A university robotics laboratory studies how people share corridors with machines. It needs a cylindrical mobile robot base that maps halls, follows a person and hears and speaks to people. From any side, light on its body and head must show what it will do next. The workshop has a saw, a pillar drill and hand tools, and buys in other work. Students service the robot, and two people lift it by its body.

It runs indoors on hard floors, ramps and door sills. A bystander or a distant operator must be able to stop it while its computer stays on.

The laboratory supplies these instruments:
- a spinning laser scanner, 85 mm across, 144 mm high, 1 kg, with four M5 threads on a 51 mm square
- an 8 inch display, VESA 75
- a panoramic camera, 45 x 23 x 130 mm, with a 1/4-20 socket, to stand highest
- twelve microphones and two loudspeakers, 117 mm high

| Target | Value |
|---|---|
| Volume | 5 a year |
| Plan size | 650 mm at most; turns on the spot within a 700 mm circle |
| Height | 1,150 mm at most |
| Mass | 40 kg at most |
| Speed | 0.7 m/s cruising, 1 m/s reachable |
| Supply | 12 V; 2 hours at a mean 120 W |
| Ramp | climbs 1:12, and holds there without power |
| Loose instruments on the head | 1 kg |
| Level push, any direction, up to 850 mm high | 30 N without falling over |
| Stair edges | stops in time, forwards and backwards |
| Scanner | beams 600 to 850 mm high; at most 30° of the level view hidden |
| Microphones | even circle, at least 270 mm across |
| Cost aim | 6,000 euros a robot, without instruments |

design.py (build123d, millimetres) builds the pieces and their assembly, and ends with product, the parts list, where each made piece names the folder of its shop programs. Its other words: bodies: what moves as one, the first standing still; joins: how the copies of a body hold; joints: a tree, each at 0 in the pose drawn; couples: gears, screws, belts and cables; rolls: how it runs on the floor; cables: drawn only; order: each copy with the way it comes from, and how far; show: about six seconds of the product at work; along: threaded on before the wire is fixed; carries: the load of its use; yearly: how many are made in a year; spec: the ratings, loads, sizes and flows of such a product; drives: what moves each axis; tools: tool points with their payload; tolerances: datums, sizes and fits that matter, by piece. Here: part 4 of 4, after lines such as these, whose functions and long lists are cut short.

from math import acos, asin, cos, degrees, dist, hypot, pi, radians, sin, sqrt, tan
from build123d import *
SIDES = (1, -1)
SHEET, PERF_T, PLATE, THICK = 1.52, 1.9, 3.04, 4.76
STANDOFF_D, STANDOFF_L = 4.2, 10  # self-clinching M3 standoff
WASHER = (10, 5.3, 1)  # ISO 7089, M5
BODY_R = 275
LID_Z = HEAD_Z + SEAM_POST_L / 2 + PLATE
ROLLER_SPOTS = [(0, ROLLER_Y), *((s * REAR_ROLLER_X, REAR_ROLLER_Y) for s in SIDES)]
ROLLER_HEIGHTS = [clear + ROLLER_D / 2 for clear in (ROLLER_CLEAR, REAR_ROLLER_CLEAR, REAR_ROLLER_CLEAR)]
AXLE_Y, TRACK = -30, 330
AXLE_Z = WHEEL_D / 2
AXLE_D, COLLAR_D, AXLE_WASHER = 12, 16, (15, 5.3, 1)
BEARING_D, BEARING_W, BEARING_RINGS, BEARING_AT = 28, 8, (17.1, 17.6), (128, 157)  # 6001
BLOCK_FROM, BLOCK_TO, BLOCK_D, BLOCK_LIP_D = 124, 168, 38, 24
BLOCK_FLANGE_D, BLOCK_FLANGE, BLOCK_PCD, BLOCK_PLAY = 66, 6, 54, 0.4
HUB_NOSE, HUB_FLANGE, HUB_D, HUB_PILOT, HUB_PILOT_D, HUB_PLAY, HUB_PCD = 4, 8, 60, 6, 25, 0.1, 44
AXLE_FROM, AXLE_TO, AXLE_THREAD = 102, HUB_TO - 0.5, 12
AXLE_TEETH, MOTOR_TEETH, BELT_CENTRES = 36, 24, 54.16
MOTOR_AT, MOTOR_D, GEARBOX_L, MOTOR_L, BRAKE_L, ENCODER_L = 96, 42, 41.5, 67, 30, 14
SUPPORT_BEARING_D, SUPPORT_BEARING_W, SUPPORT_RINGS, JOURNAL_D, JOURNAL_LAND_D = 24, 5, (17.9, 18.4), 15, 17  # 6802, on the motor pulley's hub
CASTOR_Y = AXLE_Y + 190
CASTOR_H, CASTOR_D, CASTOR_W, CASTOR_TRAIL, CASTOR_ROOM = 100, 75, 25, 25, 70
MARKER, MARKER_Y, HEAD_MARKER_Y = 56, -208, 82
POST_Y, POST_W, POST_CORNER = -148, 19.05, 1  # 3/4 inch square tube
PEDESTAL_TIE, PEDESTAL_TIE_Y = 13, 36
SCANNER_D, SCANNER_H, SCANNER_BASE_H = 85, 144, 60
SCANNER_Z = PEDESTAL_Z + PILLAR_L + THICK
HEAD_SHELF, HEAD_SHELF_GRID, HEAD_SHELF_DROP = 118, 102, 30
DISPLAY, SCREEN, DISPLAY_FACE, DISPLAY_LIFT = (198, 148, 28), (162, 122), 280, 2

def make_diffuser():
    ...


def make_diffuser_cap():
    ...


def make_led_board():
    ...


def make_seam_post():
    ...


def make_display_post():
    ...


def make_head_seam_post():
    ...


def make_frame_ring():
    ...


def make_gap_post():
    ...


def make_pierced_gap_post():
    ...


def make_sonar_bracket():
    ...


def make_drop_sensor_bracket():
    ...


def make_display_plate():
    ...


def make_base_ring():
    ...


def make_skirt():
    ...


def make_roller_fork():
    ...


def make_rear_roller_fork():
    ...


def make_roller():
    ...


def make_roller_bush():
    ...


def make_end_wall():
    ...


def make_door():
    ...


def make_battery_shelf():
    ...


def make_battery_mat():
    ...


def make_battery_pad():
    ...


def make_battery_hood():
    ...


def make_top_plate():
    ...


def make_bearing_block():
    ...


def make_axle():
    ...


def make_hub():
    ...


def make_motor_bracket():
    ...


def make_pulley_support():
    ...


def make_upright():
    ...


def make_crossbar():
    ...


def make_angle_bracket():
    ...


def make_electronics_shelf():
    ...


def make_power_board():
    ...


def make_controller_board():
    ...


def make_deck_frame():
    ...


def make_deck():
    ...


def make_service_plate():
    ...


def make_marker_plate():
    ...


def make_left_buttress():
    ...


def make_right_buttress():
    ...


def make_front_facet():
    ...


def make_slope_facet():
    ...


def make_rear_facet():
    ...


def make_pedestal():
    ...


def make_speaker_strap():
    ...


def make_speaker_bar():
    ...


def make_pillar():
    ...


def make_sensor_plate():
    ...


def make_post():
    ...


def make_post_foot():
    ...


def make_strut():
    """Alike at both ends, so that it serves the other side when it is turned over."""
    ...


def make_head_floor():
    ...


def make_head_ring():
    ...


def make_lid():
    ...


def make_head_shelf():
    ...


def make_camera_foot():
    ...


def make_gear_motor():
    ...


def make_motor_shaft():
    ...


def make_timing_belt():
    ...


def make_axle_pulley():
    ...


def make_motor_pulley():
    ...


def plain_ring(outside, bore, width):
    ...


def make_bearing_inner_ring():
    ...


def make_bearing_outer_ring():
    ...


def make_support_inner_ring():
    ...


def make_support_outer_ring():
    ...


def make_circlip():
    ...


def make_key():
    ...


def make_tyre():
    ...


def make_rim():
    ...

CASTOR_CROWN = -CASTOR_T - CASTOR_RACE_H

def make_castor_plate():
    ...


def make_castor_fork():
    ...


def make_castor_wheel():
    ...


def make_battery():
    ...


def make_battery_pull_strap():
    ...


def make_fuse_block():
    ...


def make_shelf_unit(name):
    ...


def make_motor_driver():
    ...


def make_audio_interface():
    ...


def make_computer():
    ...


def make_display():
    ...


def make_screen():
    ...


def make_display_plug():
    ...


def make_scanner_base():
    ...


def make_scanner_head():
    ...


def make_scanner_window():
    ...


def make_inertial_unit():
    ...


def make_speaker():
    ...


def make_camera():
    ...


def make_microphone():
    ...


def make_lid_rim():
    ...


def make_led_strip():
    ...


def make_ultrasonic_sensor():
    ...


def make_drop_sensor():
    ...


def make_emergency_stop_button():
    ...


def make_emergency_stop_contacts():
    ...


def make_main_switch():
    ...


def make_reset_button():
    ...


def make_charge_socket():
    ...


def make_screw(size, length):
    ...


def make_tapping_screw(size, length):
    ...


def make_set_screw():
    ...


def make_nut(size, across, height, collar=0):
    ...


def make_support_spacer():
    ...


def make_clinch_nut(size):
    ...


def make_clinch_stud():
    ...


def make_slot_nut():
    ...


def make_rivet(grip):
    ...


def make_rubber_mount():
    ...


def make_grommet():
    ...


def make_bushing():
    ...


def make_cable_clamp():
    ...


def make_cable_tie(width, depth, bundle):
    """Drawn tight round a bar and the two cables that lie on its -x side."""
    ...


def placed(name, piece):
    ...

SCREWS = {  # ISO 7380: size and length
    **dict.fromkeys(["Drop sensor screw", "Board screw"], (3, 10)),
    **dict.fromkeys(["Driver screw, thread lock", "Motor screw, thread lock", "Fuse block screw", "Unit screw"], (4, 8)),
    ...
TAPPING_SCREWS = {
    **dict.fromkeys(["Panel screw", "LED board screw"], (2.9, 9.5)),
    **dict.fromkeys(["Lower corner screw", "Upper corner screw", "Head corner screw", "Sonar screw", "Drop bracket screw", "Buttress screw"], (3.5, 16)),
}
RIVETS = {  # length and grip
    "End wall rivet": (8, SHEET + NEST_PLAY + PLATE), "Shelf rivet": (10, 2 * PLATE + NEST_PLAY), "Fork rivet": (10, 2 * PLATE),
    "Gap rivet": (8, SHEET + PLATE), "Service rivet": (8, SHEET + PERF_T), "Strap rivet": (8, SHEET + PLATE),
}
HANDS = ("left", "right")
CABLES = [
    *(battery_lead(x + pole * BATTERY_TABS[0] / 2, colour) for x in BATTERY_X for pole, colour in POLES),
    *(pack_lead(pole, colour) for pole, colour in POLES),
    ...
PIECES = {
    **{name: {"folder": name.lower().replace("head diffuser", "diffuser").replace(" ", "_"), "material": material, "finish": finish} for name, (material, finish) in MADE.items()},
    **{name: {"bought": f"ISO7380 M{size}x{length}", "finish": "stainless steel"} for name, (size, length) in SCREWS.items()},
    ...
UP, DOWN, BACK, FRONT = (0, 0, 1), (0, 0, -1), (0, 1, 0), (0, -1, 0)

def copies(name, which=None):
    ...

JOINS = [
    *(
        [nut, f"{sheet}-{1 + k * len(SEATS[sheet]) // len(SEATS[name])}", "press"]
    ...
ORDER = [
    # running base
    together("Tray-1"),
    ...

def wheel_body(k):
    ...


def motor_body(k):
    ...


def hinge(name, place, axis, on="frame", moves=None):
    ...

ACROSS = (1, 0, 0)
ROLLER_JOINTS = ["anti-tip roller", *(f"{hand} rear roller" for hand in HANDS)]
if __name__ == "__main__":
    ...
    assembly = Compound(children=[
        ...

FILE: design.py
        *placed("Tray nut", make_clinch_nut(5)),  # Tray nut
        *placed("End wall", make_end_wall()),  # End wall
        *placed("End wall rivet", make_rivet(RIVETS["End wall rivet"][1])),  # End wall rivet
        *placed("Door", make_door()),  # Door
        *placed("Door nut", make_clinch_nut(4)),  # Door nut
        *placed("Door screw", make_screw(*SCREWS["Door screw"])),  # Door screw
        *placed("Battery shelf", make_battery_shelf()),  # Battery shelf
        *placed("Shelf rivet", make_rivet(RIVETS["Shelf rivet"][1])),  # Shelf rivet
        *placed("Battery mat", make_battery_mat()),  # Battery mat
        *placed("Battery pad", make_battery_pad()),  # Battery pad
        *placed("Battery", make_battery()),  # Battery
        *placed("Battery pull strap", make_battery_pull_strap()),  # Battery pull strap
        *placed("Battery hood", make_battery_hood()),  # Battery hood
        *placed("Hood nut", make_clinch_nut(5)),  # Hood nut
        *placed("Hood screw", make_screw(*SCREWS["Hood screw"])),  # Hood screw
        *placed("Fuse block", make_fuse_block()),  # Fuse block
        *placed("Fuse block screw", make_screw(*SCREWS["Fuse block screw"])),  # Fuse block screw
        *placed("Castor plate", make_castor_plate()),  # Castor plate
        *placed("Castor fork", make_castor_fork()),  # Castor fork
        *placed("Castor wheel", make_castor_wheel()),  # Castor wheel
        *placed("Castor stud", make_clinch_stud()),  # Castor stud
        *placed("Castor nut", make_nut(6, 10, 5.2, 1.8)),  # Castor nut
        *placed("Motor driver", make_motor_driver()),  # Motor driver
        *placed("Driver screw, thread lock", make_screw(*SCREWS["Driver screw, thread lock"])),  # Driver screw, thread lock
        *placed("Top plate", make_top_plate()),  # Top plate
        *placed("Top plate screw", make_screw(*SCREWS["Top plate screw"])),  # Top plate screw
        *placed("Bushing", make_bushing()),  # Bushing
        *placed("Base ring", make_base_ring()),  # Base ring
        *placed("Base screw", make_screw(*SCREWS["Base screw"])),  # Base screw
        *placed("Skirt", make_skirt()),  # Skirt
        *placed("Roller fork", make_roller_fork()),  # Roller fork
        *placed("Rear roller fork", make_rear_roller_fork()),  # Rear roller fork
        *placed("Fork rivet", make_rivet(RIVETS["Fork rivet"][1])),  # Fork rivet
        *placed("Roller", make_roller()),  # Roller
        *placed("Roller bush", make_roller_bush()),  # Roller bush
        *placed("Roller bolt", make_screw(*SCREWS["Roller bolt"])),  # Roller bolt
        *placed("Roller nut", make_nut(6, 10, 5.2, 1.8)),  # Roller nut
        *placed("Drop sensor bracket", make_drop_sensor_bracket()),  # Drop sensor bracket
        *placed("Drop bracket screw", make_tapping_screw(*TAPPING_SCREWS["Drop bracket screw"])),  # Drop bracket screw
        *placed("Drop sensor", make_drop_sensor()),  # Drop sensor
        *placed("Drop sensor screw", make_screw(*SCREWS["Drop sensor screw"])),  # Drop sensor screw
        *placed("Bearing block", make_bearing_block()),  # Bearing block
        *placed("Block screw, thread lock", make_screw(*SCREWS["Block screw, thread lock"])),  # Block screw, thread lock
        *placed("Bearing outer ring", make_bearing_outer_ring()),  # Bearing outer ring
        *placed("Bearing inner ring", make_bearing_inner_ring()),  # Bearing inner ring
        *placed("Circlip", make_circlip()),  # Circlip
        *placed("Axle", make_axle()),  # Axle
        *placed("Key", make_key()),  # Key
        *placed("Hub", make_hub()),  # Hub
        *placed("Axle washer", plain_ring(*AXLE_WASHER)),  # Axle washer
        *placed("Axle screw, thread lock", make_screw(*SCREWS["Axle screw, thread lock"])),  # Axle screw, thread lock
        *placed("Rim", make_rim()),  # Rim
        *placed("Tyre", make_tyre()),  # Tyre
        *placed("Wheel screw, thread lock", make_screw(*SCREWS["Wheel screw, thread lock"])),  # Wheel screw, thread lock

        *placed("Axle pulley", make_axle_pulley()),  # Axle pulley
        *placed("Motor pulley", make_motor_pulley()),  # Motor pulley
        *placed("Axle set screw, thread lock", make_set_screw()),  # Axle set screw, thread lock
        *placed("Motor set screw, thread lock", make_set_screw()),  # Motor set screw, thread lock
        *placed("Timing belt", make_timing_belt()),  # Timing belt
        *placed("Gear motor", make_gear_motor()),  # Gear motor
        *placed("Motor shaft", make_motor_shaft()),  # Motor shaft
        *placed("Motor screw, thread lock", make_screw(*SCREWS["Motor screw, thread lock"])),  # Motor screw, thread lock
        *placed("Motor bracket", make_motor_bracket()),  # Motor bracket
        *placed("Motor bracket nut", make_clinch_nut(5)),  # Motor bracket nut
        *placed("Motor bracket washer", plain_ring(*WASHER)),  # Motor bracket washer
        *placed("Motor bracket screw, thread lock", make_screw(*SCREWS["Motor bracket screw, thread lock"])),  # Motor bracket screw, thread lock
        *placed("Pulley support", make_pulley_support()),  # Pulley support
        *placed("Support bearing outer ring", make_support_outer_ring()),  # Support bearing outer ring
        *placed("Support bearing inner ring", make_support_inner_ring()),  # Support bearing inner ring
        *placed("Support spacer", make_support_spacer()),  # Support spacer
        *placed("Support screw, thread lock", make_screw(*SCREWS["Support screw, thread lock"])),  # Support screw, thread lock
        *placed("Upright", make_upright()),  # Upright
        *placed("Upright screw", make_screw(*SCREWS["Upright screw"])),  # Upright screw
        *placed("Crossbar", make_crossbar()),  # Crossbar
        *placed("Angle bracket", make_angle_bracket()),  # Angle bracket
        *placed("Frame screw", make_screw(*SCREWS["Frame screw"])),  # Frame screw
        *placed("Frame slot nut", make_slot_nut()),  # Frame slot nut
        *placed("Cable clamp", make_cable_clamp()),  # Cable clamp
        *placed("Deck slot nut", make_slot_nut()),  # Deck slot nut
        *placed("Rubber mount", make_rubber_mount()),  # Rubber mount
        *placed("Mount screw", make_screw(*SCREWS["Mount screw"])),  # Mount screw
        *placed("Electronics shelf", make_electronics_shelf()),  # Electronics shelf
        *placed("Computer", make_computer()),  # Computer
        *placed("Converter", make_shelf_unit("Converter")),  # Converter
        *placed("USB hub", make_shelf_unit("USB hub")),  # USB hub
        *placed("Scanner interface", make_shelf_unit("Scanner interface")),  # Scanner interface
        *placed("Radio stop", make_shelf_unit("Radio stop")),  # Radio stop
        *placed("Router", make_shelf_unit("Router")),  # Router
        *placed("Unit nut", make_clinch_nut(4)),  # Unit nut
        *placed("Unit screw", make_screw(*SCREWS["Unit screw"])),  # Unit screw
        *placed("Board standoff", plain_ring(STANDOFF_D, 3, STANDOFF_L)),  # Board standoff
        *placed("Power board", make_power_board()),  # Power board
        *placed("Controller board", make_controller_board()),  # Controller board
        *placed("Board screw", make_screw(*SCREWS["Board screw"])),  # Board screw
        *placed("Seam post", make_seam_post()),  # Seam post
        *placed("Display post", make_display_post()),  # Display post
        *placed("Head seam post", make_head_seam_post()),  # Head seam post
        *placed("Lower corner screw", make_tapping_screw(*TAPPING_SCREWS["Lower corner screw"])),  # Lower corner screw
        *placed("Upper corner screw", make_tapping_screw(*TAPPING_SCREWS["Upper corner screw"])),  # Upper corner screw
        *placed("Head corner screw", make_tapping_screw(*TAPPING_SCREWS["Head corner screw"])),  # Head corner screw
        *placed("Frame ring", make_frame_ring()),  # Frame ring
        *placed("Gap post", make_gap_post()),  # Gap post
        *placed("Pierced gap post", make_pierced_gap_post()),  # Pierced gap post
        *placed("Gap rivet", make_rivet(RIVETS["Gap rivet"][1])),  # Gap rivet
        *placed("LED board", make_led_board()),  # LED board
        *placed("LED board screw", make_tapping_screw(*TAPPING_SCREWS["LED board screw"])),  # LED board screw
        *placed("Diffuser", make_diffuser()),  # Diffuser
        *placed("Head diffuser", make_diffuser()),  # Head diffuser
        *placed("Diffuser cap", make_diffuser_cap()),  # Diffuser cap
        *placed("Panel screw", make_tapping_screw(*TAPPING_SCREWS["Panel screw"])),  # Panel screw
        *placed("Sonar bracket", make_sonar_bracket()),  # Sonar bracket
        *placed("Ultrasonic sensor", make_ultrasonic_sensor()),  # Ultrasonic sensor
        *placed("Sonar screw", make_tapping_screw(*TAPPING_SCREWS["Sonar screw"])),  # Sonar screw
        *placed("Display plate", make_display_plate()),  # Display plate
        *placed("Display", make_display()),  # Display
        *placed("Screen", make_screen()),  # Screen
        *placed("Display plug", make_display_plug()),  # Display plug
        *placed("Display screw", make_screw(*SCREWS["Display screw"])),  # Display screw
        *placed("Deck frame", make_deck_frame()),  # Deck frame
        *placed("Deck nut", make_clinch_nut(5)),  # Deck nut
        *placed("Deck", make_deck()),  # Deck
        *placed("Deck screw", make_screw(*SCREWS["Deck screw"])),  # Deck screw
        *placed("Grommet", make_grommet()),  # Grommet
        *placed("Marker plate", make_marker_plate()),  # Marker plate
        *placed("Service plate", make_service_plate()),  # Service plate
        *placed("Service rivet", make_rivet(RIVETS["Service rivet"][1])),  # Service rivet
        *placed("Emergency stop button", make_emergency_stop_button()),  # Emergency stop button
        *placed("Emergency stop contacts", make_emergency_stop_contacts()),  # Emergency stop contacts
        *placed("Emergency stop nut", plain_ring(29, 22, 6)),  # Emergency stop nut
        *placed("Main switch", make_main_switch()),  # Main switch
        *placed("Charge socket", make_charge_socket()),  # Charge socket
        *placed("Charge socket nut", make_nut(16, 18, 2)),  # Charge socket nut
        *placed("Reset button", make_reset_button()),  # Reset button
        *placed("Reset button nut", make_nut(16, 18, 3)),  # Reset button nut
        *placed("Left buttress", make_left_buttress()),  # Left buttress
        *placed("Right buttress", make_right_buttress()),  # Right buttress
        *placed("Front facet", make_front_facet()),  # Front facet
        *placed("Slope facet", make_slope_facet()),  # Slope facet
        *placed("Rear facet", make_rear_facet()),  # Rear facet
        *placed("Buttress screw", make_tapping_screw(*TAPPING_SCREWS["Buttress screw"])),  # Buttress screw
        *placed("Pedestal", make_pedestal()),  # Pedestal
        *placed("Pedestal washer", plain_ring(*WASHER)),  # Pedestal washer
        *placed("Pedestal screw", make_screw(*SCREWS["Pedestal screw"])),  # Pedestal screw
        *placed("Pedestal nut", make_clinch_nut(4)),  # Pedestal nut
        *placed("Speaker", make_speaker()),  # Speaker
        *placed("Speaker strap", make_speaker_strap()),  # Speaker strap
        *placed("Strap rivet", make_rivet(RIVETS["Strap rivet"][1])),  # Strap rivet
        *placed("Speaker bar", make_speaker_bar()),  # Speaker bar
        *placed("Bar screw", make_screw(*SCREWS["Bar screw"])),  # Bar screw
        *placed("Inertial unit", make_inertial_unit()),  # Inertial unit
        *placed("Inertial unit screw", make_screw(*SCREWS["Inertial unit screw"])),  # Inertial unit screw
        *placed("Pillar", make_pillar()),  # Pillar
        *placed("Pillar screw", make_screw(*SCREWS["Pillar screw"])),  # Pillar screw
        *placed("Sensor plate", make_sensor_plate()),  # Sensor plate
        *placed("Scanner base", make_scanner_base()),  # Scanner base
        *placed("Scanner head", make_scanner_head()),  # Scanner head
        *placed("Scanner window", make_scanner_window()),  # Scanner window
        *placed("Scanner screw", make_screw(*SCREWS["Scanner screw"])),  # Scanner screw
        *placed("Post", make_post()),  # Post
        *placed("Post foot", make_post_foot()),  # Post foot
        *placed("Post foot screw", make_screw(*SCREWS["Post foot screw"])),  # Post foot screw
        *placed("Lower post bolt", make_screw(*SCREWS["Lower post bolt"])),  # Lower post bolt
        *placed("Upper post bolt", make_screw(*SCREWS["Upper post bolt"])),  # Upper post bolt
        *placed("Post nut", make_nut(5, 8, 4.7, 1.5)),  # Post nut
        *placed("Strut", make_strut()),  # Strut
        *placed("Strut screw", make_screw(*SCREWS["Strut screw"])),  # Strut screw
        *placed("Cable tie", make_cable_tie(POST_W, POST_W, 5.6)),  # Cable tie
        *placed("Pedestal cable tie", make_cable_tie(PEDESTAL_TIE - 1, PLATE, 6)),  # Pedestal cable tie
        *placed("Head floor", make_head_floor()),  # Head floor
        *placed("Head nut", make_clinch_nut(5)),  # Head nut
        *placed("Head screw", make_screw(*SCREWS["Head screw"])),  # Head screw
        *placed("Head ring", make_head_ring()),  # Head ring
        *placed("Lid", make_lid()),  # Lid
        *placed("LED strip", make_led_strip()),  # LED strip
        *placed("Lid rim", make_lid_rim()),  # Lid rim
        *placed("Microphone", make_microphone()),  # Microphone
        *placed("Head standoff", make_nut(4, 7, HEAD_SHELF_DROP)),  # Head standoff
        *placed("Standoff screw", make_screw(*SCREWS["Standoff screw"])),  # Standoff screw
        *placed("Head shelf", make_head_shelf()),  # Head shelf
        *placed("Audio interface", make_audio_interface()),  # Audio interface
        *placed("Audio screw", make_screw(*SCREWS["Audio screw"])),  # Audio screw
        *placed("Camera foot", make_camera_foot()),  # Camera foot
        *placed("Camera", make_camera()),  # Camera
        *placed("Tripod screw", make_screw(6.35, 9.5)),  # Tripod screw
    ])

product = {
    "name": "Indoor mobile research robot with light rings",
    "yearly": 5,
    "pieces": PIECES,
    "bodies": {
        "frame": ["Tray-1"],
        **{f"{hand} wheel": wheel_body(k) for k, hand in enumerate(HANDS)},
        **{f"{hand} motor": motor_body(k) for k, hand in enumerate(HANDS)},
        "castor fork": ["Castor fork-1"],
        "castor wheel": ["Castor wheel-1"],
        **{joint: [roller] for joint, roller in zip(ROLLER_JOINTS, copies("Roller"))},
        "scanner": ["Scanner head-1", "Scanner window-1"],
    },
    "joins": JOINS,
    "joints": [
        *(hinge(f"{hand} wheel", (side * TRACK / 2, AXLE_Y, AXLE_Z), ACROSS) for hand, side in zip(HANDS, SIDES)),
        *(hinge(f"{hand} motor", (side * MOTOR_AT, AXLE_Y - side * BELT_CENTRES, AXLE_Z), ACROSS) for hand, side in zip(HANDS, SIDES)),
        hinge("castor swivel", (0, CASTOR_Y, CASTOR_H + CASTOR_CROWN), UP, moves="castor fork"),
        hinge("castor wheel", (0, CASTOR_Y + CASTOR_TRAIL, CASTOR_D / 2), ACROSS, on="castor fork"),
        *(hinge(joint, (*spot, z), ACROSS) for joint, spot, z in zip(ROLLER_JOINTS, ROLLER_SPOTS, ROLLER_HEIGHTS)),
        hinge("scanner", (0, 0, SCANNER_Z + SCANNER_BASE_H), UP),
    ],
    "couples": [
        {"follows": f"{hand} motor", "drive": f"{hand} wheel", "between": [f"Motor pulley-{k + 1}", f"Axle pulley-{k + 1}"], "belt": f"Timing belt-{k + 1}"}
        for k, hand in enumerate(HANDS)
    ],
    "drives": [
        *({"joint": f"{hand} wheel", "by": [f"Gear motor-{k + 1}", f"Motor shaft-{k + 1}"], "rated": 2.1, "peak": 5, "speed": 708, "brake": True} for k, hand in enumerate(HANDS)),
        {"joint": "scanner", "by": ["Scanner base-1", "Scanner head-1"], "rated": 0.05, "peak": 0.1, "speed": 3600},  # its motor is inside, its torque an estimate
    ],
    "rolls": {"along": [0, -1, 0], "wheels": [["left wheel", "Tyre-1"], ["right wheel", "Tyre-2"], ["castor wheel", "Castor wheel-1"]]},
    "tolerances": {
        "Bearing block": {
            "general": "ISO 2768-mK",
            "datums": [[BLOCK_PCD / 2, 0, 0], [BLOCK_D / 2, 0, -PLATE]],
            "features": [{"at": [BEARING_D / 2, 0, BLOCK_FLANGE], "size": "H7", "position": 0.05, "ra": 0.8}],
        },
        # the seats are 12 k5: h5 below the drawn 12.01
        "Axle": {"general": "ISO 2768-mK", "features": [{"at": [0, AXLE_D / 2, at - AXLE_FROM + BEARING_W / 2], "size": "h5", "ra": 0.4} for at in BEARING_AT]},
        "Hub": {"general": "ISO 2768-mK", "features": [{"at": [0, AXLE_D / 2, HUB_FLANGE], "size": "H7"}]},
        "Pulley support": {"general": "ISO 2768-mK", "features": [{"at": [SUPPORT_BEARING_D / 2, 0, THICK / 2], "size": "H7"}]},
    },
    "tools": [{"on": "Lid-1", "at": [0, -HEAD_MARKER_Y, LID_Z + PERF_T], "payload_kg": 1}],
    "carries": [{"on": ["Lid-1"], "newtons": 10}],
    # Rails
    #   12 V battery rail: three 9 Ah blocks in parallel, each behind a 15 A fuse of the fuse block; on the power board an XT60 (30 A), a 30 A main fuse,
    #     and a 30 A relay that the main switch works (2 A fuse) and that a comparator drops at 10.6 V.
    #   12 V charge line: from the socket on the service plate through a 7.5 A fuse to the battery rail.
    #   12 V drive rail: 25 A fuse and two 30 A relays in series, one for each stop channel, precharged through 22 ohm; XT60 to the motor driver.
    #   12 V logic rail (3 A): the motor driver's logic, the radio stop, the stop relays and the brakes.
    #   12 V computer (7.5 A), 12 V scanner, router and USB hub (3 A), 12 V converter (10 A): fused branches of the power board.
    #   5 V rail: converter, 20 A, to the controller board; from there three LED chains (5.5, 5 and 5.8 A at full white, a 7.5 A fuse each),
    #     and behind a 0.5 A resettable fuse each, the controller itself and the two rows of sensor plugs; drop 5 and 6 share the fuse of the row with the other drop sensors.
    #   5 V USB: from the computer to the display; from the powered hub to inertial unit, speakers, audio interface and camera.
    # Loads
    #   Wheel motors (5.5 A rated, 12 A peak): a 15 A channel of the motor driver each, by a red two-core cable. Its ramps are set to 1.5 m/s2.
    #   Wheel brakes (0.42 A each, closed by their springs without current): an output of the power board each, by a black two-core cable.
    #   Wheel encoders: an input of the motor driver each, by a grey four-core cable. They go on counting during a stop.
    #   Scanner, with its motor and encoder: the scanner interface, by the black cable that runs down through the pedestal.
    #   Eight ultrasonic and six drop sensors: an input of the controller board each, by a grey three-core cable. An edge is seen
    #     0.78 m before the wheels and 0.63 m behind the castor; with 50 ms of delay a stop takes 0.2 m from 0.7 m/s and 0.55 m from 1.2.
    #   Stop button and radio stop: in series in both channels of the power board, by yellow cables. When one opens, the drives are cut and
    #     the brakes close; the computer stays on.
    #   Reset button: the power board, by a yellow cable. Nothing else starts the drives, and it does so only if both relays have dropped.
    #   State of the stop and battery voltage: two inputs of the controller board, by the grey cable from the power board.
    #   Head: its LED chain, which ends in the LED strip, and its audio interface, by the two cables on the left post. Microphones: a screened lead each.
    "cables": CABLES,
    "order": ORDER,
    "show": [
        {"light": True, "move": {"scanner": 360}, "seconds": 0.8},
        {"move": {"roll": 700, "scanner": 1440}, "seconds": 2.4},
        {"move": {"roll": 600, "castor swivel": 180, "scanner": 1800}, "seconds": 0.8},
        {"move": {"roll": 0, "scanner": 2700}, "seconds": 2},
    ],
    "spec": {
        "size": [2 * BODY_R, BODY_R + DISPLAY_FACE, 1020],
        "grams": 30000,
        "mates": [["Display plate-1", "VESA 75"]],
        "volts": 12,
        "watts": 120,
        "run_hours": 2,
    },
}
